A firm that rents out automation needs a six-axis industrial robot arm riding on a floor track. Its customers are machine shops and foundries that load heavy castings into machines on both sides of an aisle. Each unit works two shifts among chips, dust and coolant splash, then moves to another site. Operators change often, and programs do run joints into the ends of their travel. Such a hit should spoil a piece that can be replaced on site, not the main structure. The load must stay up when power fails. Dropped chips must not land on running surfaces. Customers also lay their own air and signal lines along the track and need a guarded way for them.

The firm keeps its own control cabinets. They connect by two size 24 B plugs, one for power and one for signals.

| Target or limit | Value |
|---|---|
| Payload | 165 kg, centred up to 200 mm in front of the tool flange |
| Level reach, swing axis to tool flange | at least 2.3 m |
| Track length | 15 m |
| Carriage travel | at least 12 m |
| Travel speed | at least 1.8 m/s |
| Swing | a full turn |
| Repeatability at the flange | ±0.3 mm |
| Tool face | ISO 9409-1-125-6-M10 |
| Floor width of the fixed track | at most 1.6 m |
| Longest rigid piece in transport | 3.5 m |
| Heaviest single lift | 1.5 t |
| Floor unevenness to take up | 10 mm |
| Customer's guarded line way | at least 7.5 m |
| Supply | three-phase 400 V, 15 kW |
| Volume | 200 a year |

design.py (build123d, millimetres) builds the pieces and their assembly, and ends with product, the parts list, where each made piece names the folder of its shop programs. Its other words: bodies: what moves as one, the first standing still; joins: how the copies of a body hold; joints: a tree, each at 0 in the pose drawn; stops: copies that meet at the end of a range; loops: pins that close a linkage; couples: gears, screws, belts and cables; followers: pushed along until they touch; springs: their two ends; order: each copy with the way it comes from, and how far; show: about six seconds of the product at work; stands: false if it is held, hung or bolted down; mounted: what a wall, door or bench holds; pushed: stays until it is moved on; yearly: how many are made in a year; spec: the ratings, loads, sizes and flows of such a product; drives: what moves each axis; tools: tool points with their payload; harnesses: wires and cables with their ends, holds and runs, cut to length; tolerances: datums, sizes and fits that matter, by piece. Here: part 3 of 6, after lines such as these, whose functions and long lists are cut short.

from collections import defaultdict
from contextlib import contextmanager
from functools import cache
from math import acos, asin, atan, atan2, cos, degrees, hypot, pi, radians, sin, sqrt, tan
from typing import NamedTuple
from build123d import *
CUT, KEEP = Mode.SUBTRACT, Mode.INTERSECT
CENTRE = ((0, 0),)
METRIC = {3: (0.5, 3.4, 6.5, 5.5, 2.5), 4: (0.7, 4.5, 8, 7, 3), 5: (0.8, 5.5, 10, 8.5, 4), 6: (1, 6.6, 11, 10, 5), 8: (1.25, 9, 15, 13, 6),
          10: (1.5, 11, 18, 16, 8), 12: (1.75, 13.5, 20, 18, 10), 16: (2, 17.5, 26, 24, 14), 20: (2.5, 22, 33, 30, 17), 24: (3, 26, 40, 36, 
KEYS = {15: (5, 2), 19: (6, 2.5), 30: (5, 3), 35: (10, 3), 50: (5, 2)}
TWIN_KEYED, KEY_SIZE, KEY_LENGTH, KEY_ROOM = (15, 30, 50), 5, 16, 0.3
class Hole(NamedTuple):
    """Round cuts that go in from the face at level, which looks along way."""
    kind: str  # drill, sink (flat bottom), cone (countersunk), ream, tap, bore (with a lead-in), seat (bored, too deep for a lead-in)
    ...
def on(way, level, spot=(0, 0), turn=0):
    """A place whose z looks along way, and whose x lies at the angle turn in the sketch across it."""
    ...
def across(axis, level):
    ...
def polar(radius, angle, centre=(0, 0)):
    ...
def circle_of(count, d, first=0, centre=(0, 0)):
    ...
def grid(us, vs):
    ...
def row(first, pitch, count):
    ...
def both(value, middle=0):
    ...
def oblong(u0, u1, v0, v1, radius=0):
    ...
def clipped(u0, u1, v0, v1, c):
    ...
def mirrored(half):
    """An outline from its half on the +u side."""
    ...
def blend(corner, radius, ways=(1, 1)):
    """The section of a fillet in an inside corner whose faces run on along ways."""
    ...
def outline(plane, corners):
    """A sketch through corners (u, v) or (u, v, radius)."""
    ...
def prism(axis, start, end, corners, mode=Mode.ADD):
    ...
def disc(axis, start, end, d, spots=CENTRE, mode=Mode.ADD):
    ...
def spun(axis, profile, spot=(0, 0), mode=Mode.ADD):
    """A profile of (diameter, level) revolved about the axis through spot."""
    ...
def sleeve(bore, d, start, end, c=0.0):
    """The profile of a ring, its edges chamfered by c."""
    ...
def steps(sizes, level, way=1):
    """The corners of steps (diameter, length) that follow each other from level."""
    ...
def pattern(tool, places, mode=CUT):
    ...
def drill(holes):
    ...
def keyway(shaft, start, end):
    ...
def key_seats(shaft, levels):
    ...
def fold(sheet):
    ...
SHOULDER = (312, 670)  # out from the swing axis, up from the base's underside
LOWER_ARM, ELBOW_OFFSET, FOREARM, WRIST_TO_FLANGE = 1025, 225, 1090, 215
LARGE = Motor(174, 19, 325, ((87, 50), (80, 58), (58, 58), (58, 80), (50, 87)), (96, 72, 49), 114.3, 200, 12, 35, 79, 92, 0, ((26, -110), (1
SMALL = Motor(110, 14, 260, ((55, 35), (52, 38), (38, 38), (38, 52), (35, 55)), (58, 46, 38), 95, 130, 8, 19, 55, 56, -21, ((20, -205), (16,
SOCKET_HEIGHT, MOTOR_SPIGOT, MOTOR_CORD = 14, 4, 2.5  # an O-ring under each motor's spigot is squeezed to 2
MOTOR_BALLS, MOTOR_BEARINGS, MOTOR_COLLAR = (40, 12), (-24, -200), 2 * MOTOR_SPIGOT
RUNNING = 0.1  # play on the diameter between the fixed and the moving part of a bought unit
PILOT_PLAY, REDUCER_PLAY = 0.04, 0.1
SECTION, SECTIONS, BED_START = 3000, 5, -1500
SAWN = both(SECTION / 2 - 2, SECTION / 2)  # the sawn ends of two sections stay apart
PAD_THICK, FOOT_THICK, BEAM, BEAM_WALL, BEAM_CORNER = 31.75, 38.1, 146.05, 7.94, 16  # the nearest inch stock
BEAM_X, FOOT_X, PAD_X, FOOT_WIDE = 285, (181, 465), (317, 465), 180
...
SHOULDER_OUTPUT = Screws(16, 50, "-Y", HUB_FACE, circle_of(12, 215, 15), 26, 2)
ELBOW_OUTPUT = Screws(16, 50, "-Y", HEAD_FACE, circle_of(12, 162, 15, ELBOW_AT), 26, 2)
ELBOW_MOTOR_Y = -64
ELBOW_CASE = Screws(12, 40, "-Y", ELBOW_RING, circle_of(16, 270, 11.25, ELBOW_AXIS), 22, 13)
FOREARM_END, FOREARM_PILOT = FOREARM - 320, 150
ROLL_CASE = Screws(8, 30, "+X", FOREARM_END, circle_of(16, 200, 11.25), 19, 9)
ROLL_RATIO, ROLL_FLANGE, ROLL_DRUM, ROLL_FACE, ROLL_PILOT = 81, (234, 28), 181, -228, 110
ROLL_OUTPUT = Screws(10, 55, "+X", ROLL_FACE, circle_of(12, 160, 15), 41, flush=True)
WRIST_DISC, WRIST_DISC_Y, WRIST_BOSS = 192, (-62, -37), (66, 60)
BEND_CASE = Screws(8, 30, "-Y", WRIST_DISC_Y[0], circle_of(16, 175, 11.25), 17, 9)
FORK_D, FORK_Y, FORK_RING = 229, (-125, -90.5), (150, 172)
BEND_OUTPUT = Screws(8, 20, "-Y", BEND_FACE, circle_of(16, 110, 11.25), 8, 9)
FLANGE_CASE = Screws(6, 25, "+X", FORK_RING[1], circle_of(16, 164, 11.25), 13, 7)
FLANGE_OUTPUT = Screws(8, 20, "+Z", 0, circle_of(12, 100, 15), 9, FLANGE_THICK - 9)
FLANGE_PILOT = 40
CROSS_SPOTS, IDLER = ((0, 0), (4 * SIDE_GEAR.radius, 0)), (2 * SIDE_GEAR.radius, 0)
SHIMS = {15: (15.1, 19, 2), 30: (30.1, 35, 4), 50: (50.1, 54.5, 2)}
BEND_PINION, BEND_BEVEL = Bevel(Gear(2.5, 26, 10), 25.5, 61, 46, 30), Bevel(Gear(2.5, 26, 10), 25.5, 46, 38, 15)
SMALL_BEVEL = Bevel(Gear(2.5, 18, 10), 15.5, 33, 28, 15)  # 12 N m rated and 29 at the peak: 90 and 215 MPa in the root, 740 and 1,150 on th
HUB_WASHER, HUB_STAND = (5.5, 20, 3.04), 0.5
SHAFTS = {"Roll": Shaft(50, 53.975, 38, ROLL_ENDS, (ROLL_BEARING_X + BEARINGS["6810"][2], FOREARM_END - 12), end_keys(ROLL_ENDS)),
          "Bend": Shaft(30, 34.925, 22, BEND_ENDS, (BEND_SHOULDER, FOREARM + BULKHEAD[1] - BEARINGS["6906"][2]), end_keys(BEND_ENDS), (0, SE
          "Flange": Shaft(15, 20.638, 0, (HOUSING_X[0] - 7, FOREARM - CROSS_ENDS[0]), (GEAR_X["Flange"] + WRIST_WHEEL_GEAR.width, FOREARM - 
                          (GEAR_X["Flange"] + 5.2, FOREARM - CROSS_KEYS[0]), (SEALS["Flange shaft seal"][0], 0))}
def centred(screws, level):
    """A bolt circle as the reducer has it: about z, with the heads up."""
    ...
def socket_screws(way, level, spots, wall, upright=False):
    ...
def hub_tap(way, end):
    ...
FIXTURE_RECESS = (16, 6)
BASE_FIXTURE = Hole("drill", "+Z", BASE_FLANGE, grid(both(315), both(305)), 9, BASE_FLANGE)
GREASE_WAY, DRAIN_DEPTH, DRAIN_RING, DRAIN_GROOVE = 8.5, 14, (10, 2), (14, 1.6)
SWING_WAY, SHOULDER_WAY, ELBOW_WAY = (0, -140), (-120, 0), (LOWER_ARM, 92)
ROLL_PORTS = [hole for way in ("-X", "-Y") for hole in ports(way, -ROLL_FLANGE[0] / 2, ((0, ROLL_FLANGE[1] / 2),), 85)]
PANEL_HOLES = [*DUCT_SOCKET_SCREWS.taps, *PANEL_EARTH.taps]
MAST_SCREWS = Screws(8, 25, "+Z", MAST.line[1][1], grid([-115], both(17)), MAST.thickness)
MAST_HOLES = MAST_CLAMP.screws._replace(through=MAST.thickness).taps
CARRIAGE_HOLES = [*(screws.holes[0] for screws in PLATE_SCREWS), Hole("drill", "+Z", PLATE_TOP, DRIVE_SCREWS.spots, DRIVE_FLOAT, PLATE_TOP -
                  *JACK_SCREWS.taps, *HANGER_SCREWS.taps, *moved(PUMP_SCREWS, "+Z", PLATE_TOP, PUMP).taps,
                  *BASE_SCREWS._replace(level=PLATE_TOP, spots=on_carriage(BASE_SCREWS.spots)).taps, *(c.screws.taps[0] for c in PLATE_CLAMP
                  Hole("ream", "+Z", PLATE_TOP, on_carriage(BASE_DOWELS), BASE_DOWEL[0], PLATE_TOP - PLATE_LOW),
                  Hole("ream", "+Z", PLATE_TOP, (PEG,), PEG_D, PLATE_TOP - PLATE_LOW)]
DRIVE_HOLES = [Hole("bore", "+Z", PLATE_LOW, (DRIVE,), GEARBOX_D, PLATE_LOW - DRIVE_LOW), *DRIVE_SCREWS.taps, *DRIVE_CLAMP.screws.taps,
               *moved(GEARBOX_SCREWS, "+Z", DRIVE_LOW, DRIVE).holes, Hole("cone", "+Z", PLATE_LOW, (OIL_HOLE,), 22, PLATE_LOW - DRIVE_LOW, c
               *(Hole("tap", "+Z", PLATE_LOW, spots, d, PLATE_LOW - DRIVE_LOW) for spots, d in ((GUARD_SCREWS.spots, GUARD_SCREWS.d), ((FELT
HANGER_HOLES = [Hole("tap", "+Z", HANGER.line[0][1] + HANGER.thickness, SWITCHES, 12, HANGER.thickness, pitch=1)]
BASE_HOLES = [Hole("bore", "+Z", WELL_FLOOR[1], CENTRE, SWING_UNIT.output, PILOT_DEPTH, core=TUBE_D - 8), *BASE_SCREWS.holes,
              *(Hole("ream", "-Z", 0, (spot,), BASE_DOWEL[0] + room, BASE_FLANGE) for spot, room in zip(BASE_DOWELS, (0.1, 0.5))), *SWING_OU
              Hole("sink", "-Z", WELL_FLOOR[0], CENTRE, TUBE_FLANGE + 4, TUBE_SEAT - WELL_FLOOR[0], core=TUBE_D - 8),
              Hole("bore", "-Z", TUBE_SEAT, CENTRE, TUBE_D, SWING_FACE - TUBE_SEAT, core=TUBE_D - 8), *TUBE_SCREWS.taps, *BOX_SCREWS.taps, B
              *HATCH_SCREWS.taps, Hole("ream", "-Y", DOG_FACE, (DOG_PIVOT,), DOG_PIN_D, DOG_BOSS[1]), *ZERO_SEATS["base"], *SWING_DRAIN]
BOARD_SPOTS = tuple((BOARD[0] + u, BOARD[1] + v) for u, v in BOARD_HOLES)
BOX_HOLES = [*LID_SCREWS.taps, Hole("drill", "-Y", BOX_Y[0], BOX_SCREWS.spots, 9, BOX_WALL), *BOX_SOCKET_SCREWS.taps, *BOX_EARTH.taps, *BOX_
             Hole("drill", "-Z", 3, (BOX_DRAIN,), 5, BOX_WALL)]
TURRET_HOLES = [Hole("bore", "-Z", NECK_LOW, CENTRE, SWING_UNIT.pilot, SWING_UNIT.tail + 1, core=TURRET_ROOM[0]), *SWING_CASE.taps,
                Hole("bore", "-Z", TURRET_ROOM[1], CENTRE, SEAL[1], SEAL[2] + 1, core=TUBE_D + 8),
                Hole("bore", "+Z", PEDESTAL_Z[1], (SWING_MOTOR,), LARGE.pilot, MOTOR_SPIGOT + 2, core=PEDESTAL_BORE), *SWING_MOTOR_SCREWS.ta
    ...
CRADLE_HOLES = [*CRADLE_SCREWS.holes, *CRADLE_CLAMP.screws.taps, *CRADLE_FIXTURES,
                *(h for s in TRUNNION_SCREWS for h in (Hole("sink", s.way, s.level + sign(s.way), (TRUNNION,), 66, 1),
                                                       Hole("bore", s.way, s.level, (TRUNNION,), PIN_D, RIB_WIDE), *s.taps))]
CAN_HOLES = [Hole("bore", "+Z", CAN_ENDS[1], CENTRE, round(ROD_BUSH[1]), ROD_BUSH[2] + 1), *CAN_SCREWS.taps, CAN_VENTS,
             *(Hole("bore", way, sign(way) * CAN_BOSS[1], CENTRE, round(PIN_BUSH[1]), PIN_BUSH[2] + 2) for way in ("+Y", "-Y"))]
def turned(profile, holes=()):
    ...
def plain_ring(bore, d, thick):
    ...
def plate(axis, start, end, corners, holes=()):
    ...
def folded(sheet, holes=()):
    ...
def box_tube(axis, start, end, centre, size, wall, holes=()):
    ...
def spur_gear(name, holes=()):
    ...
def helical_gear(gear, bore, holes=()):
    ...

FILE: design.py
def make_splice_pad():
    return plate("Z", *SPLICE_Z, oblong(*both(SPLICE_BAR[0] / 2), 0, SPLICE_THICK), SPLICE_HOLES)


def make_beam_cap():
    return plate("Y", 0, CAP_THICK, oblong(*both(BEAM / 2 - 3), *both(BEAM / 2 - 3), BEAM_CORNER - 3), [Hole("drill", "-Y", 0, CAP_VENTS, 7, CAP_THICK)])


def make_foot():
    half = FOOT_WIDE / 2
    return plate("Z", PAD_THICK, BEAM_LOW, [(FOOT_X[0], -half), *clipped(*FOOT_X, -half, half, PLATE_CORNER)[1:5], (FOOT_X[0], half)], FOOT_HOLES)


def make_floor_pad():
    return plate("Z", 0, PAD_THICK, clipped(*PAD_X, *both(FOOT_WIDE / 2), 10), PAD_HOLES)


def make_gusset():
    return plate("Y", *both(RIB_THICK / 2), GUSSET)


def make_lifting_lug():
    return plate("Y", *both(RIB_THICK / 2), LUG, [Hole("drill", "+Y", RIB_THICK / 2, (LUG_EYE,), 14, RIB_THICK)])


def make_rail_seat():
    with BuildPart() as part:
        prism("Z", BEAM_TOP, SEAT_TOP, oblong(*both(SEAT_BAR[0] / 2, SEAT_X), *SAWN))
        prism("Z", RAIL_Z, SEAT_TOP, oblong(RAIL_EDGE - RAIL_BED_WIDE, RAIL_EDGE, 0, SECTION), CUT)
        drill(SEAT_SCREWS.taps)
    return part.part


def make_rack_seat():
    with BuildPart() as part:
        prism("Z", RACK_SEAT_LOW, RACK_Z + DATUM, oblong(-BEAM_SIDE - RACK_SEAT[0], -BEAM_SIDE, *SAWN))
        prism("Z", RACK_Z, RACK_Z + DATUM, oblong(RACK_BACK - RACK_SIZE, RACK_BACK, 0, SECTION), CUT)
        drill(RACK_SCREWS.taps)
    return part.part


def make_deck_channel():
    web, toe = CHANNEL_X + CHANNEL_WALL, CHANNEL_X + CHANNEL_FLANGE
    with BuildPart() as part:
        prism("Y", *SAWN, oblong(CHANNEL_X, toe, SEAT_TOP, DECK_Z))
        prism("Y", *SAWN, oblong(web, toe, SEAT_TOP + CHANNEL_WALL, DECK_Z - CHANNEL_WALL), CUT)
        drill(CHANNEL_HOLES)
    return part.part


def make_deck_prop():
    return box_tube("Z", BEAM_TOP, PROP_TOP, (0, 0), PROP, PROP_WALL)


def make_deck_bar():
    return box_tube("X", *both(CHANNEL_X - 10), (0, (PROP_TOP + DECK_Z) / 2), DECK_BAR, PROP_WALL)


def make_deck_bulkhead():
    return plate("Y", PROP[1] / 2, PROP[1] / 2 + CAP_THICK, oblong(*both(CHANNEL_X - 8), BEAM_TOP, PROP_TOP))


def make_rail_end_flap():
    return plate("Y", 0, 3, oblong(*both(END_CAP[1] / 2), BEAM_TOP, DECK_Z, 4))


def make_deck_strip():
    return plate("Z", DECK_Z - CAP_THICK, DECK_Z, oblong(*DECK_STRIP))


def make_rack_cover():
    return plate("Y", 14, RACK_LONG + 13.5, RACK_COVER,
                 [Hole("drill", "+Z", RACK_TOP + RACK_COVER_THICK, RACK_OWN_SCREWS.spots, METRIC[RACK_OWN_SCREWS.d][2], RACK_COVER_THICK)])


def make_deck_cover():
    long, wide, y = DECK_MARK
    with BuildPart() as part:
        fold(DECK)
        prism("Z", DECK_Z, DECK_Z + DECK.thickness, oblong(*both(long / 2), *both(wide / 2, y)), CUT)
        drill([DECK_SCREWS.holes[0]._replace(d=7.5)])
    return part.part


POST_OUTLINE = ((0, POST_Z[0]), (0, POST_Z[1]), (-POST_THICK, POST_Z[1]), (-POST_THICK, POST_Z[0], POST_HEEL))


def make_stop_post():
    return plate("X", *both(POST_WIDE / 2), POST_OUTLINE, POST_HOLES)


def make_post_tie():
    return plate("Z", BEAM_TOP, BEAM_TOP + POST_TIE[0], oblong(*both(POST_TIE[0] / 2), 0, POST_TIE[1]), TIE_SCREW.holes)


def make_post_chock():
    return plate("Z", *CHOCK_Z, oblong(*both(CHOCK[0] / 2), -CHOCK[1], 0))


def make_hydraulic_buffer():
    (d, long, stud, length), (rod, button, high) = BUFFER, PLUNGER
    body = long - high - BUFFER_STROKE
    return turned(((0, -length), (stud, -length), (stud, 0), (d, 0), (d, body, 3), (rod, body), (rod, long - high), (button, long - high), (button, long, 4), (0, long)))

def profile_rail(start, end):
    return plate("Y", start, end, [(RAIL_X + x, RAIL_Z + z) for x, z in mirrored(RAIL_HALF)], RAIL_SCREWS._replace(spots=[s for s in RAIL_SCREWS.spots if start < s[1] < end]).holes)


def make_profile_rail():
    return profile_rail(0, SECTION)


def make_short_end_rail():
    return profile_rail(SECTION - RAIL_STAGGER + RAIL_CUT, SECTION)


def make_long_end_rail():
    return profile_rail(0, SECTION - RAIL_STAGGER - RAIL_CUT)


def make_runner_block():
    with BuildPart() as part:
        prism("Y", *both(BLOCK_STEEL / 2), oblong(*both(BLOCK_WIDE / 2, RAIL_X), RAIL_Z + BLOCK_GAP, BLOCK_TOP))
        prism("Y", *both(BLOCK_LONG / 2), oblong(*both(BLOCK_WIDE / 2 - 1, RAIL_X), RAIL_Z + BLOCK_GAP, BLOCK_TOP - 1))
        prism("Y", *both(BLOCK_LONG / 2), [(RAIL_X + x, RAIL_Z + z) for x, z in mirrored([*((x + RUNNING / 2, z) for x, z in RAIL_HALF), (18.5, 39)])], CUT)
        drill([*BLOCK_SCREWS.taps, *BLOCK_PORTS])
    return part.part


def make_rack():
    module, pitch, lean = TRACK_GEAR.module, RACK_LONG / RACK_TEETH, tan(radians(20)) / cos(radians(HELIX))
    tooth = [(RACK_LINE - h, side * (pitch / 4 - h * lean)) for side, h in ((-1, -1.25 * module), (-1, module), (1, module), (1, -1.25 * module))]
    teeth = [(x, y + middle) for middle in row(pitch / 2, pitch, RACK_TEETH) for x, y in tooth]
    slant = Vector(0, tan(radians(HELIX)), 1)
    with BuildPart() as part:
        extrude(outline(across("Z", RACK_Z), [(RACK_BACK, 0), (tooth[0][0], 0), *teeth, (tooth[0][0], RACK_LONG), (RACK_BACK, RACK_LONG)]),
                RACK_SIZE * slant.length, dir=slant.normalized())
        drill(RACK_OWN_SCREWS.holes)
    return part.part


# ---------------------------------------------------------------- carriage
def saddle_casting():
    return plate("Y", *both(SADDLE_LONG / 2), SADDLE)


def machined(casting, holes):
    with BuildPart() as part:
        add(casting)
        drill(holes)
    return part.part


def make_saddle():
    return machined(saddle_casting(), SADDLE_HOLES)


def make_carriage_plate():
    with BuildPart() as part:
        prism("Z", PLATE_LOW, PLATE_TOP, clipped(*both(PLATE_HALF), *both(PLATE_END), PLATE_CORNER))
        prism("Z", PLATE_LOW, PLATE_TOP, oblong(*both(LARGE.square / 2 + 6, DRIVE[0]), *both(LARGE.square / 2 + 6, DRIVE[1]), 12), CUT)
        disc("Z", PLATE_LOW, PLATE_TOP, 400, mode=CUT)  # under the base
        for x, end in grid(both(POST_X), (1, -1)):
            prism("Z", PLATE_LOW, PLATE_TOP, oblong(*both(NOTCH_WIDE / 2, x), end * NOTCH_END, end * (PLATE_END + 20), 10), CUT)
        drill(CARRIAGE_HOLES)
    return part.part


DRIVE_OUTLINE = ((DRIVE_PLATE[0], DRIVE_PLATE[2], 10), (DRIVE_TONGUE[0], DRIVE_PLATE[2], 10), (*DRIVE_TONGUE[:2], 8), (DRIVE_PLATE[1], DRIVE_TONGUE[1], 10),
                 (DRIVE_PLATE[1], DRIVE_TONGUE[2], 10), (*DRIVE_TONGUE[::2], 8), (DRIVE_TONGUE[0], GUARD.line[0][0] + 4, 10), (DRIVE_PLATE[0], GUARD.line[0][0] + 4, 10))


def drive_plate_blank():
    return plate("Z", DRIVE_LOW, PLATE_LOW, DRIVE_OUTLINE, DRIVE_HOLES)


def make_drive_plate():
    with BuildPart() as part:
        add(drive_plate_blank())
        prism("Z", DRIVE_LOW, OVER_DECK, oblong(DRIVE_RELIEF, DRIVE_PLATE[1], *DRIVE_TONGUE[1:]), CUT)
    return part.part


def make_jack_block():
    return plate("Z", PLATE_LOW, PLATE_LOW + JACK[0], oblong(JACK_X - JACK[0], JACK_X, *both(JACK[1] / 2)), JACK_HOLES)


def make_track_pinion():
    return helical_gear(TRACK_GEAR, GEARBOX_HUB[1], PINION_SCREWS.holes)


def make_pinion_guard():
    with BuildPart() as part:
        fold(GUARD)
        prism("Y", GUARD.line[-1][0], GUARD.line[0][0], GUARD_CUT, CUT)
        drill(GUARD_SCREWS.holes)
    return part.part


PINION_TOP, COUPLING = RACK_Z + TRACK_GEAR.width, (60, 300, GEARBOX_TOP - 8)
GEARBOX_TAPS = [*GEARBOX_SCREWS.taps, *TRACK_MOTOR_SCREWS.taps]
GEARBOX_OUTPUT_TAPS = PINION_SCREWS._replace(level=PINION_TOP).taps


def make_gearbox_case():
    with BuildPart() as part:
        prism("Z", PLATE_LOW, GEARBOX_TOP, clipped(*both(LARGE.square / 2), *both(LARGE.square / 2), 8))
        spun("Z", ((0, GEARBOX_LOW), (GEARBOX_D - 8, GEARBOX_LOW), (GEARBOX_D - PILOT_PLAY, GEARBOX_LOW + 4), (GEARBOX_D - PILOT_PLAY, PLATE_LOW), (0, PLATE_LOW)))
        disc("Z", GEARBOX_LOW, COUPLING[1], GEARBOX_HUB[0] + RUNNING, mode=CUT)
        disc("Z", GEARBOX_LOW + 19.9, COUPLING[1], 130 + RUNNING, mode=CUT)
        disc("Z", GEARBOX_LOW, GEARBOX_TOP, COUPLING[0] + RUNNING, mode=CUT)
        disc("Z", COUPLING[1] + 19.9, COUPLING[1] + 40.1, COUPLING[0] + 10 + RUNNING, mode=CUT)
        drill([Hole("bore", "+Z", GEARBOX_TOP, CENTRE, LARGE.pilot, MOTOR_SPIGOT + 2), *GEARBOX_TAPS])
    return part.part


def make_gearbox_output():
    hub, spigot = GEARBOX_HUB[0], GEARBOX_HUB[1] - PILOT_PLAY
    return turned(((0, PINION_TOP - 10), (spigot - 2, PINION_TOP - 10), (spigot, PINION_TOP - 9), (spigot, PINION_TOP), (hub, PINION_TOP), (hub, GEARBOX_LOW + 20),
                   (130, GEARBOX_LOW + 20), (130, COUPLING[1] - RUNNING), (0, COUPLING[1] - RUNNING)), GEARBOX_OUTPUT_TAPS)


def make_gearbox_input():
    d, low, top = COUPLING
    with BuildPart() as part:
        disc("Z", low, top, d)
        disc("Z", low + 20, low + 40, d + 10)
        drill([Hole("bore", "+Z", top, CENTRE, LARGE.shaft + PILOT_PLAY, LARGE.shaft_length)])
        keyway(LARGE.shaft, top - LARGE.shaft_length, top)
    return part.part


def make_felt_pinion():
    return helical_gear(FELT_GEAR, 12 + RUNNING)


def make_felt_pinion_axle():
    with BuildPart() as part:
        spun("Z", ((0, RACK_Z - 4), (18, RACK_Z - 4), (18, RACK_Z - 0.1), (12, RACK_Z - 0.1), (12, PINION_TOP + 0.1), (18, PINION_TOP + 0.1),
                   (18, DRIVE_LOW), (10, DRIVE_LOW), (10, DRIVE_LOW + 15), (0, DRIVE_LOW + 15)))
        disc("X", -OIL_FITTING, 0, 12, [(0, OIL_INLET)])
    return part.part


def make_oil_pump():
    seam, top = PUMP_HIGH
    with BuildPart() as part:
        prism("Z", 0, PUMP_SCREWS.grip, oblong(*both(80), *both(30), 12))
        spun("Z", ((0, 0), (PUMP_D, 0), (PUMP_D, seam - 1), (PUMP_D - 3, seam), (PUMP_D, seam + 1), (PUMP_D, top), (0, top)))
        disc("Y", 0, PUMP_D / 2 + SOCKET_HEIGHT, 16, [(0, PUMP_SOCKET)])
        disc("Y", 0, PUMP_D / 2 + OIL_FITTING, 12, [(0, OIL_OUTLET)])
        drill(PUMP_SCREWS.holes)
    return part.part


def oiler_bracket():
    face, back_face, port = OILER_SCREWS.level, OILER_SCREWS.seat, BLOCK_PORTS[0]
    prism("Y", face, back_face, oblong(*both(BLOCK_WIDE / 2, RAIL_X), BLOCK_TOP + 4, SADDLE_ROOF - 2))
    prism("Y", face, back_face, oblong(*both(8, RAIL_X), BLOCK_TOP - 17, BLOCK_TOP + 4))
    prism("Y", port.level, face, oblong(*both(8, RAIL_X), BLOCK_TOP - 17, BLOCK_TOP - 2))
    disc("Y", port.level - port.depth + 2, port.level, port.d, port.spots)
    drill(OILER_SCREWS.holes)


def make_rail_oiler():
    face, (x, z), (d, long) = OILER_SCREWS.seat, OILER, OILER_SIZE
    with BuildPart() as part:
        oiler_bracket()
        prism("Y", OILER_SCREWS.level, face, ((271, 325), (254, 325), (254, z + 6), (x, z + 6), (x, z - 6), (262, z - 6), (262, 306), (271, 306)))
        disc("Y", face + 4 - long, face + 4, d, [OILER])
        disc("Y", face, face + 10, 12, [OILER])
    return part.part


def make_block_oiler():
    d, long = END_OILER_SIZE
    with BuildPart() as part:
        oiler_bracket()
        disc("Y", OILER_SCREWS.seat, OILER_SCREWS.seat + long, d, [(RAIL_X, OILER_HIGH)])
    return part.part


# ---------------------------------------------------------------- energy chain, tray and duct
def make_tray_bearer():
    return folded(BEARER, BEARER_HOLES)


def make_chain_tray():
    with BuildPart() as part:
        fold(TRAY)
        prism("X", TRAY_X[0], CHAIN_X, oblong(*TRAY_WINDOW, 15), CUT)
    return part.part


def make_window_grommet():
    (near, far, low, top), wall = TRAY_WINDOW, row(TRAY_X[0], TRAY.thickness, 2)
    with BuildPart() as part:
        prism("X", *wall, oblong(*TRAY_WINDOW, 15))
        for start in (wall[0] - 2, wall[1]):
            prism("X", start, start + 2, oblong(near - 3, far + 3, low - 3, top + 3, 18))
        prism("X", wall[0] - 2, wall[1] + 2, oblong(near + 2, far - 2, low + 2, top - 2, 13), CUT)
    return part.part


def make_glide_deck():
    return folded(GLIDE)


def make_glide_ramp():
    (half, deep), near, far = RAMP_NOTCH, TRAY_WINDOW[0] - SECTION - 20, TRAY_WINDOW[1] - SECTION
    with BuildPart() as part:
        fold(RAMP)
        prism("X", *GLIDE_X, ((RAMP.start, 0), (0, 0), (0, TRAY_FLOOR), (RAMP.start, TRAY_FLOOR + RAMP_DROP)), CUT)
        prism("X", GLIDE_X[0], CHAIN_X, oblong(near, far, -20, GLIDE_TOP - 7, 10), CUT)
        prism("Z", 0, GLIDE_TOP, oblong(*both(half, CHAIN_X), RAMP.start - 30, RAMP.start + deep, 25), CUT)
    return part.part


def make_side_duct():
    near, far, low, top = TRAY_WINDOW
    with BuildPart() as part:
        fold(DUCT)
        for y in DUCT_WINDOW_YS:
            prism("X", DUCT_X[0], DUCT_X[0] + 10, oblong(near + y, far + y, low, top, 15), CUT)
        drill(MOUTH_SCREWS.holes)
    return part.part


def make_mouth_strip():
    return folded(MOUTH_STRIP, MOUTH_SCREWS.taps)


def make_short_mouth_strip():
    return folded(MOUTH_STRIP._replace(end=SECTION - 4 - TERMINAL_LONG - CAP_THICK), MOUTH_SCREWS.taps)


DUCT_OUTLINE = oblong(*DUCT_X, BEARER_THICK, DUCT_TOP, 4)


def make_duct_end():
    return plate("Y", 0, CAP_THICK, DUCT_OUTLINE)


DUCT_INSIDE = (BEARER_THICK + DUCT.thickness, DUCT_TOP - DUCT.thickness)


def make_duct_wall():
    with BuildPart() as part:
        prism("X", *TERMINAL_WALL, oblong(-TERMINAL_LONG, 0, *DUCT_INSIDE))
        prism("X", *TERMINAL_WALL, oblong(*TERMINAL_HOLE, 10), CUT)
        drill(TERMINAL_SCREWS.taps)
    return part.part


def make_duct_bulkhead():
    (low, top), left, right = DUCT_INSIDE, DUCT_X[0] + DUCT.thickness, TERMINAL_WALL[1]
    return plate("Y", -TERMINAL_LONG - CAP_THICK, -TERMINAL_LONG, ((left, low, DUCT.radius), (right, low), (right, top), (left, top, DUCT.radius)),
                 [Hole("drill", "+Y", -TERMINAL_LONG, tuple(spot for _, spot in GLANDS.values()), GLAND_HOLE, CAP_THICK)])


def hatch_outline(hole, rim):
    left, right, low, top = hole
    return oblong(left - rim, right + rim, low - rim, top + rim, 10)


def make_duct_hatch():
    return plate("X", TERMINAL_SCREWS.seat - CAP_THICK, TERMINAL_SCREWS.seat, hatch_outline(TERMINAL_HOLE, TERMINAL_RIM), TERMINAL_SCREWS.holes)


def gasket(screws, outside, inside):
    with BuildPart() as part:
        prism(screws.way[1], screws.level, screws.level + GASKET, outside)
        prism(screws.way[1], screws.level, screws.level + GASKET, inside, CUT)
        drill(screws.holes)
    return part.part


def make_hatch_gasket():
    return gasket(TERMINAL_SCREWS, hatch_outline(TERMINAL_HOLE, TERMINAL_RIM), oblong(*TERMINAL_HOLE, 10))


def cable_gland(piece):
    bore, rim = GLANDS[piece][0], GLAND_HOLE + 10
    return turned(((bore, -8), (rim, -8), (rim, 0), (GLAND_HOLE, 0), (GLAND_HOLE, CAP_THICK), (rim, CAP_THICK), (rim, CAP_THICK + 8), (bore, CAP_THICK + 8)))


def socket_windows(axis, start, end, spots, upright=False):
    wide, high = (SOCKET_BODY[0] + 6, SOCKET_BODY[1] + 3)[::-1 if upright else 1]
    for u, v in spots:
        prism(axis, start, end, oblong(*both(wide / 2, u), *both(high / 2, v), 3), CUT)


def make_socket_panel():
    with BuildPart() as part:
        prism("Y", 0, PANEL_THICK, DUCT_OUTLINE)
        socket_windows("Y", 0, PANEL_THICK, DUCT_SOCKETS)
        drill(PANEL_HOLES)
    return part.part


def make_chain_bracket():
    with BuildPart() as part:
        fold(TROUGH)
        prism("X", *TROUGH_X, ((TROUGH_Y[0], HOOD.line[0][1]), *HOOD.line[:2], (TROUGH_Y[0], PLATE_TOP)), CUT)
        drill([*HEAD_SCREWS.holes, *DRIVER_HOLES])
    return part.part


def make_bracket_cheek():
    lip = TROUGH.line[0][1]
    return plate("X", TROUGH_X[0], TROUGH_X[0] + TROUGH.thickness, (*HOOD.line, (TROUGH_Y[1], lip), (HOOD.line[0][0], lip)), DRIVER_HOLES)


def make_chain_hood():
    return folded(HOOD)


def make_bracket_hanger():
    return folded(HANGER, [*HANGER_SCREWS.holes, *HANGER_HOLES])


def make_switch_cam():
    return plate("Y", *both(CAM_LONG / 2), oblong(TRAY_X[1], TRAY_X[1] + CAM[0], CAM_TOP - CAM[1], CAM_TOP))


@cache
def energy_chain():
    (low, top), far = (level + CHAIN_HIGH / 2 for level in CHAIN_LEVELS), CHAIN_BEND - CHAIN_RADIUS
    with BuildLine(across("X", CHAIN_X)) as line:
        FilletPolyline((CHAIN_HEAD, top), (far, top), (far, low), (CHAIN_ANCHOR, low), radius=CHAIN_RADIUS - 1)
    path, (wide, long, bar_low, bar_top) = line.wire(), TIE_BAR
    with BuildPart() as part:
        start = Plane(path @ 0, x_dir=(1, 0, 0), z_dir=path % 0)
        sweep(outline(start, clipped(*both(CHAIN_WIDE / 2), *both(CHAIN_HIGH / 2), 1.5)), path)
        sweep(outline(start, oblong(*both(CHAIN_WIDE / 2 - CHAIN_SIDE), *both(CHAIN_HIGH / 2 - 6))), path, mode=CUT)
        window = Box(CHAIN_WIDE - 36, CHAIN_HIGH + 20, CHAIN_PITCH / 2, mode=Mode.PRIVATE)
        steps = [s / path.length for s in row(CHAIN_PITCH, CHAIN_PITCH, int(path.length / CHAIN_PITCH) - 1)]
        pattern(window, [Location(Plane(path @ s, x_dir=(1, 0, 0), z_dir=path % s)) for s in steps])
        for end, level in zip((CHAIN_ANCHOR, CHAIN_HEAD), CHAIN_LEVELS):  # strain relief
            prism("Z", level + bar_low, level + bar_top, oblong(*both(wide / 2, CHAIN_X), end - 20, end + long))
        for x in CHAIN_SCREW_XS:
            prism("Z", TROUGH_FLOOR, CHAIN_LEVELS[1], oblong(*both(6.5, x), CHAIN_HEAD - 80, CHAIN_HEAD))
        drill([*ANCHOR_SCREWS.taps, *HEAD_SCREWS.taps])
    return part.part


def chain_run(level, keep):
    with BuildPart() as part:
        add(energy_chain())
        split(bisect_by=across("Z", level), keep=keep)
    return part.part


def make_chain_lower_run():
    return chain_run(GLIDE_TOP + RUNNING, Keep.BOTTOM)


def make_chain_upper_run():
    return chain_run(GLIDE_TOP + 2 * RUNNING, Keep.TOP)


def make_chain_anchor():
    return plate("Y", CHAIN_ANCHOR, ANCHOR_SCREWS.seat, [(CHAIN_X + x, TRAY_FLOOR + z, *radius) for x, z, *radius in mirrored(ANCHOR)], ANCHOR_SCREWS.holes)


def make_overtravel_switch():
    seat = HANGER.line[0][1] - SWITCH_LOW
    with BuildPart() as part:
        disc("Z", 0, SWITCH_LONG, 12)
        prism("Z", seat - 4, seat, circle_of(6, 17 / cos(pi / 6), 30))
    return part.part


def make_panel_socket():
    with BuildPart() as part:
        prism("Z", 0, 4, oblong(*both(SOCKET_FLANGE[0] / 2), *both(SOCKET_FLANGE[1] / 2), 4))
        prism("Z", -10, SOCKET_HIGH, oblong(*both(SOCKET_BODY[0] / 2), *both(SOCKET_BODY[1] / 2), 3))
        drill(socket_screws("+Z", 0, CENTRE, 0).holes)
    return part.part


def cable_clamp(bore):
    long, wide, high, _, grip = CLAMPS[bore]
    with BuildPart() as part:
        prism("Z", 0, high, oblong(*both(long / 2), *both(wide / 2), 4))
        disc("X", *both(long / 2), bore, [(0, high / 2)], CUT)
        drill(Clamp(bore, "+Z", 0, (0, 0), 0).screws._replace(sink=high - grip).holes)
    return part.part


def make_drive_cable_clamp():
    return cable_clamp(CHAIN_BUNDLE)


def make_track_cable_clamp():
    return cable_clamp(TRACK_BUNDLE)


def make_swing_cable_clamp():
    return cable_clamp(ARM_BUNDLE)


def make_conduit_holder():
    return cable_clamp(CONDUIT)


def make_arm_cable_clamp():
    return cable_clamp(ELBOW_BUNDLE)


# ---------------------------------------------------------------- motors and reducers
def rotor_profile(motor, play=0.0):
    """Encoder disc, brake disc, magnet rotor and shaft, from the tail to the flange."""
    tail, slim, wide = -motor.length, motor.shaft + play, motor.rotor + 10 * play
    return [(0, tail - 16 - play), (motor.cap[1] / 1.5 + play, tail - 16 - play), (motor.cap[1] / 1.5 + play, tail - 12 + play), (slim, tail - 12 + play),
            (slim, tail + 30 - play), (wide, tail + 30 - play), (wide, tail + 38 + play), (slim, tail + 38 + play),
            (slim, tail + 85 - play), (wide, tail + 85 - play), (wide, -45 + play), (slim, -45 + play)]


def motor_case(motor):
    half, (foot, top, high) = motor.square / 2, motor.cap
    with BuildPart() as part:
        prism("Z", -motor.flange, 0, clipped(-half, half, -half, half, 8))
        prism("Z", -motor.length, -motor.flange, [polar(hypot(u, v), degrees(atan2(v, u)) + turn) for turn in row(0, 90, 4) for u, v in motor.corner])
        loft([outline(across("Z", z), clipped(*both(size / 2), *both(size / 2), 2)) for size, z in ((foot, -motor.length), (top, -motor.length - high))])
        disc("Z", 0, MOTOR_SPIGOT, motor.pilot - PILOT_PLAY)
        for d, level in motor.sockets:
            disc("X", half, half + SOCKET_HEIGHT, d, [(motor.socket_y, level)])
        spun("Z", [*rotor_profile(motor, RUNNING), (motor.shaft + RUNNING, MOTOR_SPIGOT), (0, MOTOR_SPIGOT)], mode=CUT)
        disc("Z", -motor.flange, 0, METRIC[motor.screw][1], circle_of(4, motor.bolt_circle, 45), CUT)
    return part.part


def feather(shaft, start, end):
    width, rise = KEYS[shaft]
    prism("Z", start, end, oblong(0, shaft / 2 + rise, *both(width / 2 - 0.01)))


def centre_hole(motor):
    return [Hole("tap", "+Z", motor.shaft_length, CENTRE, *motor.centre)]


def motor_rotor(motor):
    end, collar = motor.shaft_length, steps(((motor.shaft + 6, MOTOR_COLLAR - MOTOR_SPIGOT - 1),), MOTOR_SPIGOT + 1)
    with BuildPart() as part:
        spun("Z", [*rotor_profile(motor), (motor.shaft, MOTOR_SPIGOT + 1), *collar, (motor.shaft, MOTOR_COLLAR), (motor.shaft, end - 1), (motor.shaft - 2, end), (0, end)])
        feather(motor.shaft, 16, end - 4)
        drill(centre_hole(motor))
    return part.part


def make_large_servo_motor():
    return motor_case(LARGE)


def make_large_motor_rotor():
    return motor_rotor(LARGE)


def make_small_servo_motor():
    with BuildPart() as part:
        add(motor_case(SMALL))
        for level in MOTOR_BEARINGS:
            disc("Z", level - RUNNING / 2, level + MOTOR_BALLS[1] + RUNNING / 2, MOTOR_BALLS[0] + RUNNING, mode=CUT)
    return part.part


def make_small_motor_ball_set():
    return turned(sleeve(SMALL.shaft + RUNNING, MOTOR_BALLS[0], 0, MOTOR_BALLS[1]))


def make_small_motor_rotor():
    return motor_rotor(SMALL)


def carrier_profile(unit, play=0.0):
    """The output's outside: two bearing lands, with the waist for the pin ring between them."""
    low, high, d = (unit.nose - 2 * unit.tail) / 3, (2 * unit.nose - unit.tail) / 3, unit.output + play
    return [(d, -unit.tail), (d, low + play), (d - 6, low + play), (d - 6, high - play), (d, high - play), (d, unit.nose + play)]


def reducer_case(unit, screws, back_cover=0):
    pilot = unit.pilot - REDUCER_PLAY
    with BuildPart() as part:
        spun("Z", ((0, -unit.tail), (pilot - 2, -unit.tail), (pilot, 1 - unit.tail), (pilot, 0), (unit.flange, 0), (unit.flange, unit.thick),
                   (pilot, unit.thick), (pilot, unit.nose), (0, unit.nose)))
        spun("Z", [(0, -unit.tail), *carrier_profile(unit, RUNNING), (0, unit.nose + RUNNING)], mode=CUT)
        spun("Z", sleeve(unit.pilot - 1.6 * CORD, unit.pilot, *both(0.6 * CORD, -unit.tail / 2)), mode=CUT)
        if back_cover:
            spun("Z", sleeve(unit.output + 2, unit.pilot - 16, -back_cover, -unit.tail))
        drill(centred(screws, 0).holes)
    return part.part


def output_taps(unit, screws):
    return centred(screws, unit.face).taps


def reducer_output(unit, screws, passage=0):
    with BuildPart() as part:
        spun("Z", [(passage, -unit.tail), *carrier_profile(unit), (unit.output - REDUCER_PLAY, unit.nose), (unit.output - REDUCER_PLAY, unit.face), (passage, unit.face)])
        disc("Z", -unit.tail, unit.nose - 8, unit.bore + RUNNING, mode=CUT)
        disc("Z", unit.nose - 18, unit.nose - 8, unit.bore + 8 + RUNNING, mode=CUT)
        drill(output_taps(unit, screws))
    return part.part


def sun_profile(unit, passage=0):
    return [(unit.bore, unit.nose - 17.9), (unit.bore + 8, unit.nose - 17.9), (unit.bore + 8, unit.nose - 8.1), (passage, unit.nose - 8.1)]


def input_sleeve(unit, motor_face):
    mouth = motor_face + MOTOR_COLLAR
    with BuildPart() as part:
        spun("Z", [(0, mouth), (unit.bore, mouth), *sun_profile(unit)])
        drill([Hole("bore", "-Z", mouth, CENTRE, LARGE.shaft + PILOT_PLAY, LARGE.shaft_length)])
        keyway(LARGE.shaft, mouth, mouth + LARGE.shaft_length)
    return part.part


BEND_STUB, FLANGE_STUB = (WRIST_DISC_Y[0], BEND_BEVEL), (CROSS_SPOTS[1][0] - FORK_RING[1], SMALL_BEVEL)


def stub_tap(apex, bevel):
    return hub_tap("-Z", apex + bevel.front + HUB_STAND)


def input_stub(unit, apex, bevel):
    end, shoulder = apex + bevel.front + HUB_STAND, apex + bevel.back + SHIMS[15][2]
    with BuildPart() as part:
        spun("Z", [(0, end), (14, end), (15, end + 0.5), (15, shoulder), (unit.bore, shoulder), *sun_profile(unit)])
        key_seats(15, [end + KEY_LENGTH / 2])
        drill(stub_tap(apex, bevel))
    return part.part


def grease_way(unit, radius, angle):
    spot = (polar(radius, angle),)
    return [Hole("drill", "+Z", unit.face, spot, GREASE_WAY, unit.face + unit.tail), Hole("sink", "+Z", unit.face, spot, *DRAIN_GROOVE)]


def make_drain_o_ring():
    return cord_ring(sum(DRAIN_RING), DRAIN_RING[1], -DRAIN_GROOVE[1] / 2)


def cord_ring(mean, cord, level):
    with BuildPart() as part:
        with Locations((0, 0, level)):
            Torus(mean / 2, cord / 2)
    return part.part


def o_ring(unit):
    return cord_ring(unit.pilot - 0.8 * CORD, CORD, -unit.tail / 2)


def motor_o_ring(motor):
    return cord_ring(int(motor.pilot) - MOTOR_CORD, MOTOR_CORD, MOTOR_SPIGOT + 1)


def make_tube_o_ring():
    return cord_ring(TUBE_D + 4, TUBE_CORD, SWING_FACE + TUBE_GROOVE[1] / 2)


SWING_INPUT_TAPS = WHEEL_SCREWS._replace(way="-Z", level=NECK_LOW - SWING_GEAR_Z).taps


def make_swing_reducer_case():
    return reducer_case(SWING_UNIT, SWING_CASE, SWING_BACK)


def make_swing_reducer_output():
    return machined(reducer_output(SWING_UNIT, SWING_OUTPUT, TUBE_D + 0.5),
                    [Hole("sink", "+Z", SWING_UNIT.face, CENTRE, *TUBE_GROOVE), *grease_way(SWING_UNIT, -SWING_WAY[1], 90)])


def make_swing_reducer_input():
    seat, passage, spigot = NECK_LOW - SWING_GEAR_Z, TUBE_D + 8, WHEEL_BORE - PILOT_PLAY
    return turned([(passage, seat - 10), (spigot, seat - 10), (spigot, seat), (145, seat), (145, seat + 24), (SWING_UNIT.bore, seat + 24),
                   *sun_profile(SWING_UNIT, passage)], SWING_INPUT_TAPS)


def make_shoulder_reducer_case():
    return reducer_case(SHOULDER_UNIT, SHOULDER_CASE)


def make_shoulder_reducer_output():
    return machined(reducer_output(SHOULDER_UNIT, SHOULDER_OUTPUT), grease_way(SHOULDER_UNIT, -SHOULDER_WAY[0], 180))


def make_shoulder_reducer_input():
    return input_sleeve(SHOULDER_UNIT, SHOULDER_RING[0] - UPRIGHT_Y[1])


def make_elbow_reducer_case():
    return reducer_case(ELBOW_UNIT, ELBOW_CASE)

def make_elbow_reducer_output():
    return machined(reducer_output(ELBOW_UNIT, ELBOW_OUTPUT), grease_way(ELBOW_UNIT, ELBOW_WAY[1], 90))


def make_elbow_reducer_input():
    return input_sleeve(ELBOW_UNIT, ELBOW_RING - ELBOW_MOTOR_Y)


ROLL_TOP = FOREARM + ROLL_FACE - FOREARM_END
ROLL_TAPS = centred(ROLL_OUTPUT, ROLL_TOP).taps


def roll_core(play=0.0):
    return [(126 + play, ROLL_FLANGE[1]), (126 + play, 44 - play), (136 + play, 44 - play), (136 + play, 68 + play)]


def roll_sleeve(play=0.0):
    return [(66 + play, -10), (66 + play, 20 - play), (74 + play, 20 - play), (74 + play, 30 + play), (66 + play, 30 + play), (66 + play, 68)]


def make_roll_reducer_case():
    pilot, (flange, thick) = FOREARM_PILOT - PILOT_PLAY, ROLL_FLANGE
    return turned([(pilot, -10), (pilot, 0), (flange, 0), (flange, thick), *roll_core(), *roll_sleeve(RUNNING)[::-1]], [*centred(ROLL_CASE, 0).holes, *ROLL_PORTS])


def make_roll_reducer_output():
    spigot, foot = ROLL_PILOT - PILOT_PLAY, ROLL_FLANGE[1] + 1
    return turned([(126 + RUNNING, foot), *roll_core(RUNNING)[1:], (40, 68 + RUNNING), (40, ROLL_TOP + 4), (spigot, ROLL_TOP + 4), (spigot, ROLL_TOP),
                   (ROLL_DRUM, ROLL_TOP), (ROLL_DRUM, foot)], ROLL_TAPS)


def make_roll_reducer_input():
    bore = SHAFTS["Roll"].d
    with BuildPart() as part:
        spun("Z", [(bore + PILOT_PLAY, -10), *roll_sleeve(), (38, 68), (38, 11), (bore + PILOT_PLAY, 11)])
        keyway(bore, -10, 11)
    return part.part


def make_bend_reducer_case():
    return reducer_case(BEND_UNIT, BEND_CASE)


def make_bend_reducer_output():
    return reducer_output(BEND_UNIT, BEND_OUTPUT)


def make_bend_reducer_input():
    return input_stub(BEND_UNIT, *BEND_STUB)


def make_flange_reducer_case():
    return reducer_case(FLANGE_UNIT, FLANGE_CASE)


def make_flange_reducer_output():
    return machined(reducer_output(FLANGE_UNIT, FLANGE_OUTPUT), [Hole("bore", "+Z", FLANGE_UNIT.face, CENTRE, FLANGE_PILOT, 6)])


def make_flange_reducer_input():
    return input_stub(FLANGE_UNIT, *FLANGE_STUB)


# ---------------------------------------------------------------- base
def crush_axis(side):
    """From the middle of the tipped dog toward the cheek on the opposite side (-X for side 1)."""
    return on("-Y", DOG_FACE - DOG_THICK / 2, DOG_PIVOT, 90 + side * DOG_TILT) * on("+Y" if side > 0 else "-Y", 0, (CRUSH_ARM, 0))


def base_casting():
    with BuildPart() as part:
        prism("Z", 0, BASE_TOP, [(*corner, 16) for corner in clipped(*both(BASE_HALF), *both(BASE_SIDE), 34)])
        chamfer(part.edges().group_by(Axis.Z)[-1], 12)
        prism("Z", 0, BASE_FLANGE, clipped(*both(BASE_HALF), *both(BASE_HALF), BASE_CORNER))
        prism("Y", BASE_SIDE - 1, BOX_Y[0], oblong(*both(TUNNEL_WIDE / 2), *both(62, TUNNEL[1]), 12))
        prism("Z", 0, BASE_TOP - BASE_WALL, oblong(*both(BASE_HALF - BASE_WALL), *both(BASE_SIDE - BASE_WALL), 44), CUT)
        disc("Y", DOG_FACE, DOG_FACE + DOG_BOSS[1], DOG_BOSS[0], [DOG_PIVOT])
        for side in (1, -1):
            prism("Y", DOG_FACE - DOG_THICK - 6, 1 - BASE_SIDE, [(side * x, *rest) for x, *rest in CHEEK])
            prism("Y", BASE_WALL - BASE_SIDE - 1, 2 * BASE_WALL - BASE_SIDE, oblong(side * 90, side * 275, 70, BASE_TOP - 4, 10))
            pattern(disc("Z", CHEEK_FACE - 1, CHEEK_FACE + CRUSH_SOCKET, CRUSH_TUBE[0] + 2, mode=Mode.PRIVATE), [crush_axis(-side)])
        prism("X", -BASE_HALF, BASE_WALL - BASE_HALF, oblong(*HAND_HOLE, 25), CUT)
        for y in both(110):  # ribs from the well to the end walls
            prism("Y", *both(6, y), oblong(*both(BASE_HALF - 8), 125, BASE_TOP - BASE_WALL))
        disc("Z", WELL_FLOOR[0], BASE_RING_TOP, BASE_RING)
        disc("Z", 120, WELL_FLOOR[0], 330, mode=CUT)
        spun("Z", ((0, WELL_FLOOR[0]), (TUBE_D - 8, WELL_FLOOR[0]), (TUBE_D - 8, WELL_FLOOR[1]),
                   (BASE_WELL, WELL_FLOOR[1], 4), (BASE_WELL, BASE_RING_TOP), (0, BASE_RING_TOP)), mode=CUT)
        disc("Y", BASE_SIDE - BASE_WALL, BOX_Y[0], TUNNEL_D, [TUNNEL], CUT)
        disc("Z", 0, FIXTURE_RECESS[1], FIXTURE_RECESS[0], BASE_FIXTURE.spots, CUT)
    return part.part


def make_base():
    return machined(base_casting(), BASE_HOLES)


def make_base_hatch():
    return plate("X", HATCH_SCREWS.seat, -BASE_HALF, hatch_outline(HAND_HOLE, HATCH_RIM), HATCH_SCREWS.holes)


def make_swing_dog():
    return plate("Z", 0, DOG_THICK, DOG, DOG_HOLES)


def make_dog_pin():
    return turned(DOG_PIN, DOG_PIN_SCREW.taps)


def buffer_pad(size):
    long, wide, thick = size
    return plate("Z", 0, wide, oblong(0, long, *both(thick / 2)))


def make_crush_tube():
    d, wall, long = CRUSH_TUBE
    return plain_ring(d - 2 * wall, d, long)


def make_swing_buffer():
    (d, wall, _), (head, stem) = CRUSH_TUBE, SWING_PAD
    return turned(((0, -head), (d, -head, 2), (d, 0), (d - 2 * wall + 0.6, 0), (d - 2 * wall + 0.6, stem, 1), (0, stem)))


def box_section(inset, top):
    near, far, step = BOX_Y[0] + inset, BOX_Y[1] - inset, BOX_STEP + inset
    return [(near, BASE_FLANGE + 3 + inset), (step, BASE_FLANGE + 3 + inset, 3), (step, 3 + inset, 3), (far, 3 + inset, 3), (far, top), (near, top)]


def connector_box_casting():
    with BuildPart() as part:
        prism("X", *both(BOX_HALF), box_section(0, BOX_TOP))
        prism("X", *both(BOX_HALF - BOX_WALL), box_section(BOX_WALL, BOX_TOP - 18), CUT)
        prism("Z", BOX_TOP - 18, BOX_TOP, BOX_MOUTH, CUT)
        disc("Y", BOX_Y[0], BOX_Y[0] + BOX_WALL, TUNNEL_D, [TUNNEL], CUT)
        prism("Z", BASE_FLANGE + 3, BOX_CLAMP.level, oblong(*both(CLAMPS[ARM_BUNDLE][1] / 2), *both(CLAMPS[ARM_BUNDLE][0] / 2, BOX_CLAMP.spot[1]), 4))
        for x in both(BOX_HALF):
            prism("Z", 0, BOX_TOP, oblong(*both(BOX_SEAM[1], x), BOX_STEP - BOX_SEAM[0], BOX_STEP), CUT)
        socket_windows("X", -BOX_HALF, BOX_WALL - BOX_HALF, BOX_SOCKETS, upright=True)
    return part.part


def make_connector_box():
    return machined(connector_box_casting(), BOX_HOLES)


def make_lid_gasket():
    return gasket(LID_SCREWS, oblong(*both(BOX_HALF), *BOX_Y, 2), BOX_MOUTH)


def make_battery_o_ring():
    return cord_ring(sum(BATTERY_RING), BATTERY_RING[1], 0.4 * BATTERY_RING[1])


def make_sealing_washer(d):
    return turned(sleeve(*SEAL_WASHERS[d], -SEAL_WASHER_THICK, 0))


def make_box_lid():
    return plate("Z", LID_LOW, LID_TOP, oblong(*both(BOX_HALF), *BOX_Y, 2),
                 [*LID_SCREWS.holes, *BATTERY_SCREWS.holes, *(Hole("drill", "+Z", LID_TOP, spots, d, LID_THICK)
                                                              for spots, d in (((BATTERY,), 24), ((BLANK,), BLANK_HOLE), (BOARD_SPOTS, METRIC[3][1])))])


def make_battery_pack():
    (x, y), (wide, long, high) = BATTERY, BATTERY_SIZE
    with BuildPart() as part:
        prism("Z", LID_TOP, LID_TOP + high, clipped(*both(wide / 2, x), *both(long / 2, y), 14))
        disc("Z", LID_LOW - 4, LID_TOP, 16, [BATTERY])
        spun("Z", sleeve(BATTERY_RING[0], BATTERY_RING[0] + 2.7 * BATTERY_RING[1], LID_TOP, LID_TOP + 0.8 * BATTERY_RING[1]), BATTERY, CUT)
        drill(BATTERY_SCREWS.taps)
    return part.part


def make_blanking_plug():
    with BuildPart() as part:
        prism("Z", 0, BATTERY_SIZE[2], circle_of(8, BLANK_HEX, 38))
        disc("Z", -LID_THICK - 6, 0, BLANK_HOLE + 0.6)
        disc("Z", -LID_THICK - 6, BATTERY_SIZE[2] - 5, BLANK_HOLE - 8, mode=CUT)
    return part.part


def make_battery_board():
    long, wide, thick = BOARD_SIZE
    return plate("Z", 0, thick, oblong(*both(long / 2), *both(wide / 2)), [Hole("drill", "+Z", thick, BOARD_HOLES, 3.2, thick)])


STANDOFF_TAP = [Hole("tap", "+Z", STANDOFF, CENTRE, 3, STANDOFF)]


def make_standoff():
    return plate("Z", 0, STANDOFF, circle_of(6, 6.35), STANDOFF_TAP)


def make_cable_tube():
    return turned(CABLE_TUBE, TUBE_SCREWS.holes)


def make_tube_liner():
    return turned(LINER)


def lip_seal(bore, d, wide):
    """Its open side, at z = 0, faces the lubricant."""
    k = min((d - bore) / 20, 1)
    return turned(((bore - PILOT_PLAY, 3), (bore + 5 * k, 1), (bore + 7 * k, wide - 2), (d - 4 * k, wide - 2), (d - 4 * k, 0), (d + 0.3, 0), (d + 0.3, wide), (bore + 3 * k, wide)))


def make_shaft_seal():
    return lip_seal(*SEAL)


# ---------------------------------------------------------------- turret
def upright_core():
    with BuildPart() as part:
        prism("Y", LUG_Y[0] + UPRIGHT_WALL, UPRIGHT_FACE - UPRIGHT_WALL, UPRIGHT_CORE)
        fillet(part.faces().filter_by(Axis.Y).edges(), 10)
    return part.part


def turret_casting():
    (x, z), (far, pad), near = SHOULDER, UPRIGHT_Y, UPRIGHT_FACE
    with BuildPart() as part:
        spun("Z", ((0, NECK_LOW), (NECK_D, NECK_LOW), (NECK_D, TABLE_Z[0], 4), (TABLE_D, TABLE_Z[0]), (TABLE_D, TABLE_Z[1]), (NECK_D, TABLE_Z[1], 4),
                   (NECK_D, TURRET_TOP), (0, TURRET_TOP)))
        with BuildSketch(across("Z", TABLE_Z[1])):
            Circle(TABLE_D / 2)
            split(bisect_by=across("Y", CRADLE_EDGE + 6))
        extrude(amount=CRADLE_Z[0] - TABLE_Z[1])
        prism("Z", CRADLE_Z[0], TURRET_TOP, oblong(*both(TABLE_D / 2), -NECK_D, CRADLE_EDGE + 6), CUT)
        prism("Z", CRADLE_Z[0] - 3, TURRET_TOP, oblong(*both(TABLE_D / 2), CRADLE_EDGE - 14, CRADLE_EDGE + 6), CUT)
        prism("Y", LUG_Y[0], near, UPRIGHT)
        with BuildSketch(across("Z", TABLE_Z[1])):
            Circle(TABLE_D / 2)
            split(bisect_by=across("Y", LUG_Y[1]))
            split(bisect_by=across("X", UPRIGHT[0][0]))
        extrude(amount=CRADLE_Z[0] - 3 - TABLE_Z[1])
        for y, level, start, end in FOOT_BLENDS:
            prism("X", start, end, blend((y, level), FOOT_FILLET, (1 if y > 0 else -1, 1)))
        spun("Y", ((0, near), (UPRIGHT_D, near), (UPRIGHT_D, far), (340, SHOULDER_RING[1]), (SHOULDER_UNIT.flange - 8, SHOULDER_RING[1]),
                   (SHOULDER_UNIT.flange, SHOULDER_RING[1] - 4), (SHOULDER_UNIT.flange, SHOULDER_RING[0]), (0, SHOULDER_RING[0])), SHOULDER)
        prism("Y", near, pad, clipped(*both(PEDESTAL_HALF, x), *both(PEDESTAL_HALF, z), 10))
        for lug in TURRET_LUGS:
            prism("Y", *LUG_Y, [(x + u, z + v) for u, v in lug])
        disc("Z", TURRET_TOP - 1, PEDESTAL_Z[0], PEDESTAL_D, [SWING_MOTOR])
        prism("Z", SWING_LUG[2], TABLE_Z[0] + 1, oblong(-SWING_LUG[0], 8 - NECK_D / 2, *both(SWING_LUG[1]), 4))
        prism("Z", *PEDESTAL_Z, clipped(*both(PEDESTAL_HALF, SWING_MOTOR[0]), *both(PEDESTAL_HALF, SWING_MOTOR[1]), 10))
        spun("Z", ((0, NECK_LOW), (TURRET_ROOM[0], NECK_LOW), (TURRET_ROOM[0], 318, 10), (300, 345, 10), (120, 345), (110, TURRET_ROOM[1]), (TUBE_D + 8, TURRET_ROOM[1]),
                   (TUBE_D + 8, TURRET_TOP), (0, TURRET_TOP)), mode=CUT)
        spun("Z", ((0, 298), (76, 298), (76, SWING_STEADY[1] - 3), (PEDESTAL_BORE, 390), (PEDESTAL_BORE, PEDESTAL_Z[1]), (0, PEDESTAL_Z[1])), SWING_MOTOR, CUT)
        spun("Y", ((0, pad), (PEDESTAL_BORE, pad), (PEDESTAL_BORE, pad - 28), (270, pad - 28, 10), (270, SHOULDER_RING[0]), (0, SHOULDER_RING[0])), SHOULDER, CUT)
        add(upright_core(), mode=CUT)
        disc("Y", LUG_Y[0], LUG_Y[0] + UPRIGHT_WALL, CORE_HOLE[0], CORE_HOLE[1:], CUT)
    return part.part


def make_turret():
    return machined(turret_casting(), TURRET_HOLES)


def make_swing_wheel():
    return spur_gear("Swing wheel", WHEEL_SCREWS.holes)


def make_swing_pinion():
    return spur_gear("Swing pinion")


def end_washer(motor):
    return plain_ring(METRIC[motor.centre[0]][1], *motor.washer)


def make_large_end_washer():
    return end_washer(LARGE)


def make_small_end_washer():
    return end_washer(SMALL)


def make_stop_foot():
    return plate("Z", 0, STOP_BAR, oblong(*STOP_FOOT, *both(STOP_WEDGE[-1][1])), STOP_FOOT_HOLES)


def make_shoulder_stop():
    return plate("Z", STOP_BAR, STOP_BAR + STOP_THICK, side_view(STOP_WEDGE), STOP_HOLES)


def make_shoulder_buffer():
    return buffer_pad(STOP_PAD)


def make_cable_mast():
    return folded(MAST, [*MAST_SCREWS.holes, *MAST_HOLES])


# ---------------------------------------------------------------- balancer
def cradle_casting():
    with BuildPart() as part:
        prism("Z", *CRADLE_Z, oblong(CRADLE_RIB[-1][0], CRADLE_FRONT, *both(RIB_GAP + RIB_WIDE, BALANCER_Y)))
        for middle in both(RIB_GAP + RIB_WIDE / 2, BALANCER_Y):
            prism("Y", *both(RIB_WIDE / 2, middle), CRADLE_RIB)
            prism("Y", *both(RIB_WIDE / 2, middle), RIB_WINDOW, CUT)
    return part.part


def make_balancer_cradle():
    return machined(cradle_casting(), CRADLE_HOLES)


def can_casting():
    rear, front = CAN_ENDS
    with BuildPart() as part:
        spun("Z", ((0, rear), (CAN_D + 6, rear), (CAN_D + 6, rear + 18), (CAN_D, rear + 20),
                   (CAN_D, front - 30), (CAN_D + 6, front - 28), (CAN_D + 6, front - 6), (CAN_D - 8, front), (0, front)))
        disc("Y", *both(CAN_BOSS[1]), CAN_BOSS[0])
        spun("Z", ((0, rear), (CAN_BORE, rear), (CAN_BORE, front - CAN_HEAD, 5), (84, front - CAN_HEAD, 5), (76, front - ROD_BUSH[2]), (0, front - ROD_BUSH[2])), mode=CUT)
    return part.part


def make_balancer_can():
    return machined(can_casting(), CAN_HOLES)


def make_balancer_cover():
    return turned(CAN_COVER, CAN_SCREWS.holes)


def make_balancer_rod():
    return turned(sleeve(0, ROD_D, 0, ROD_LONG), ROD_HOLES)


def make_spring_plate():
    return turned(PISTON)
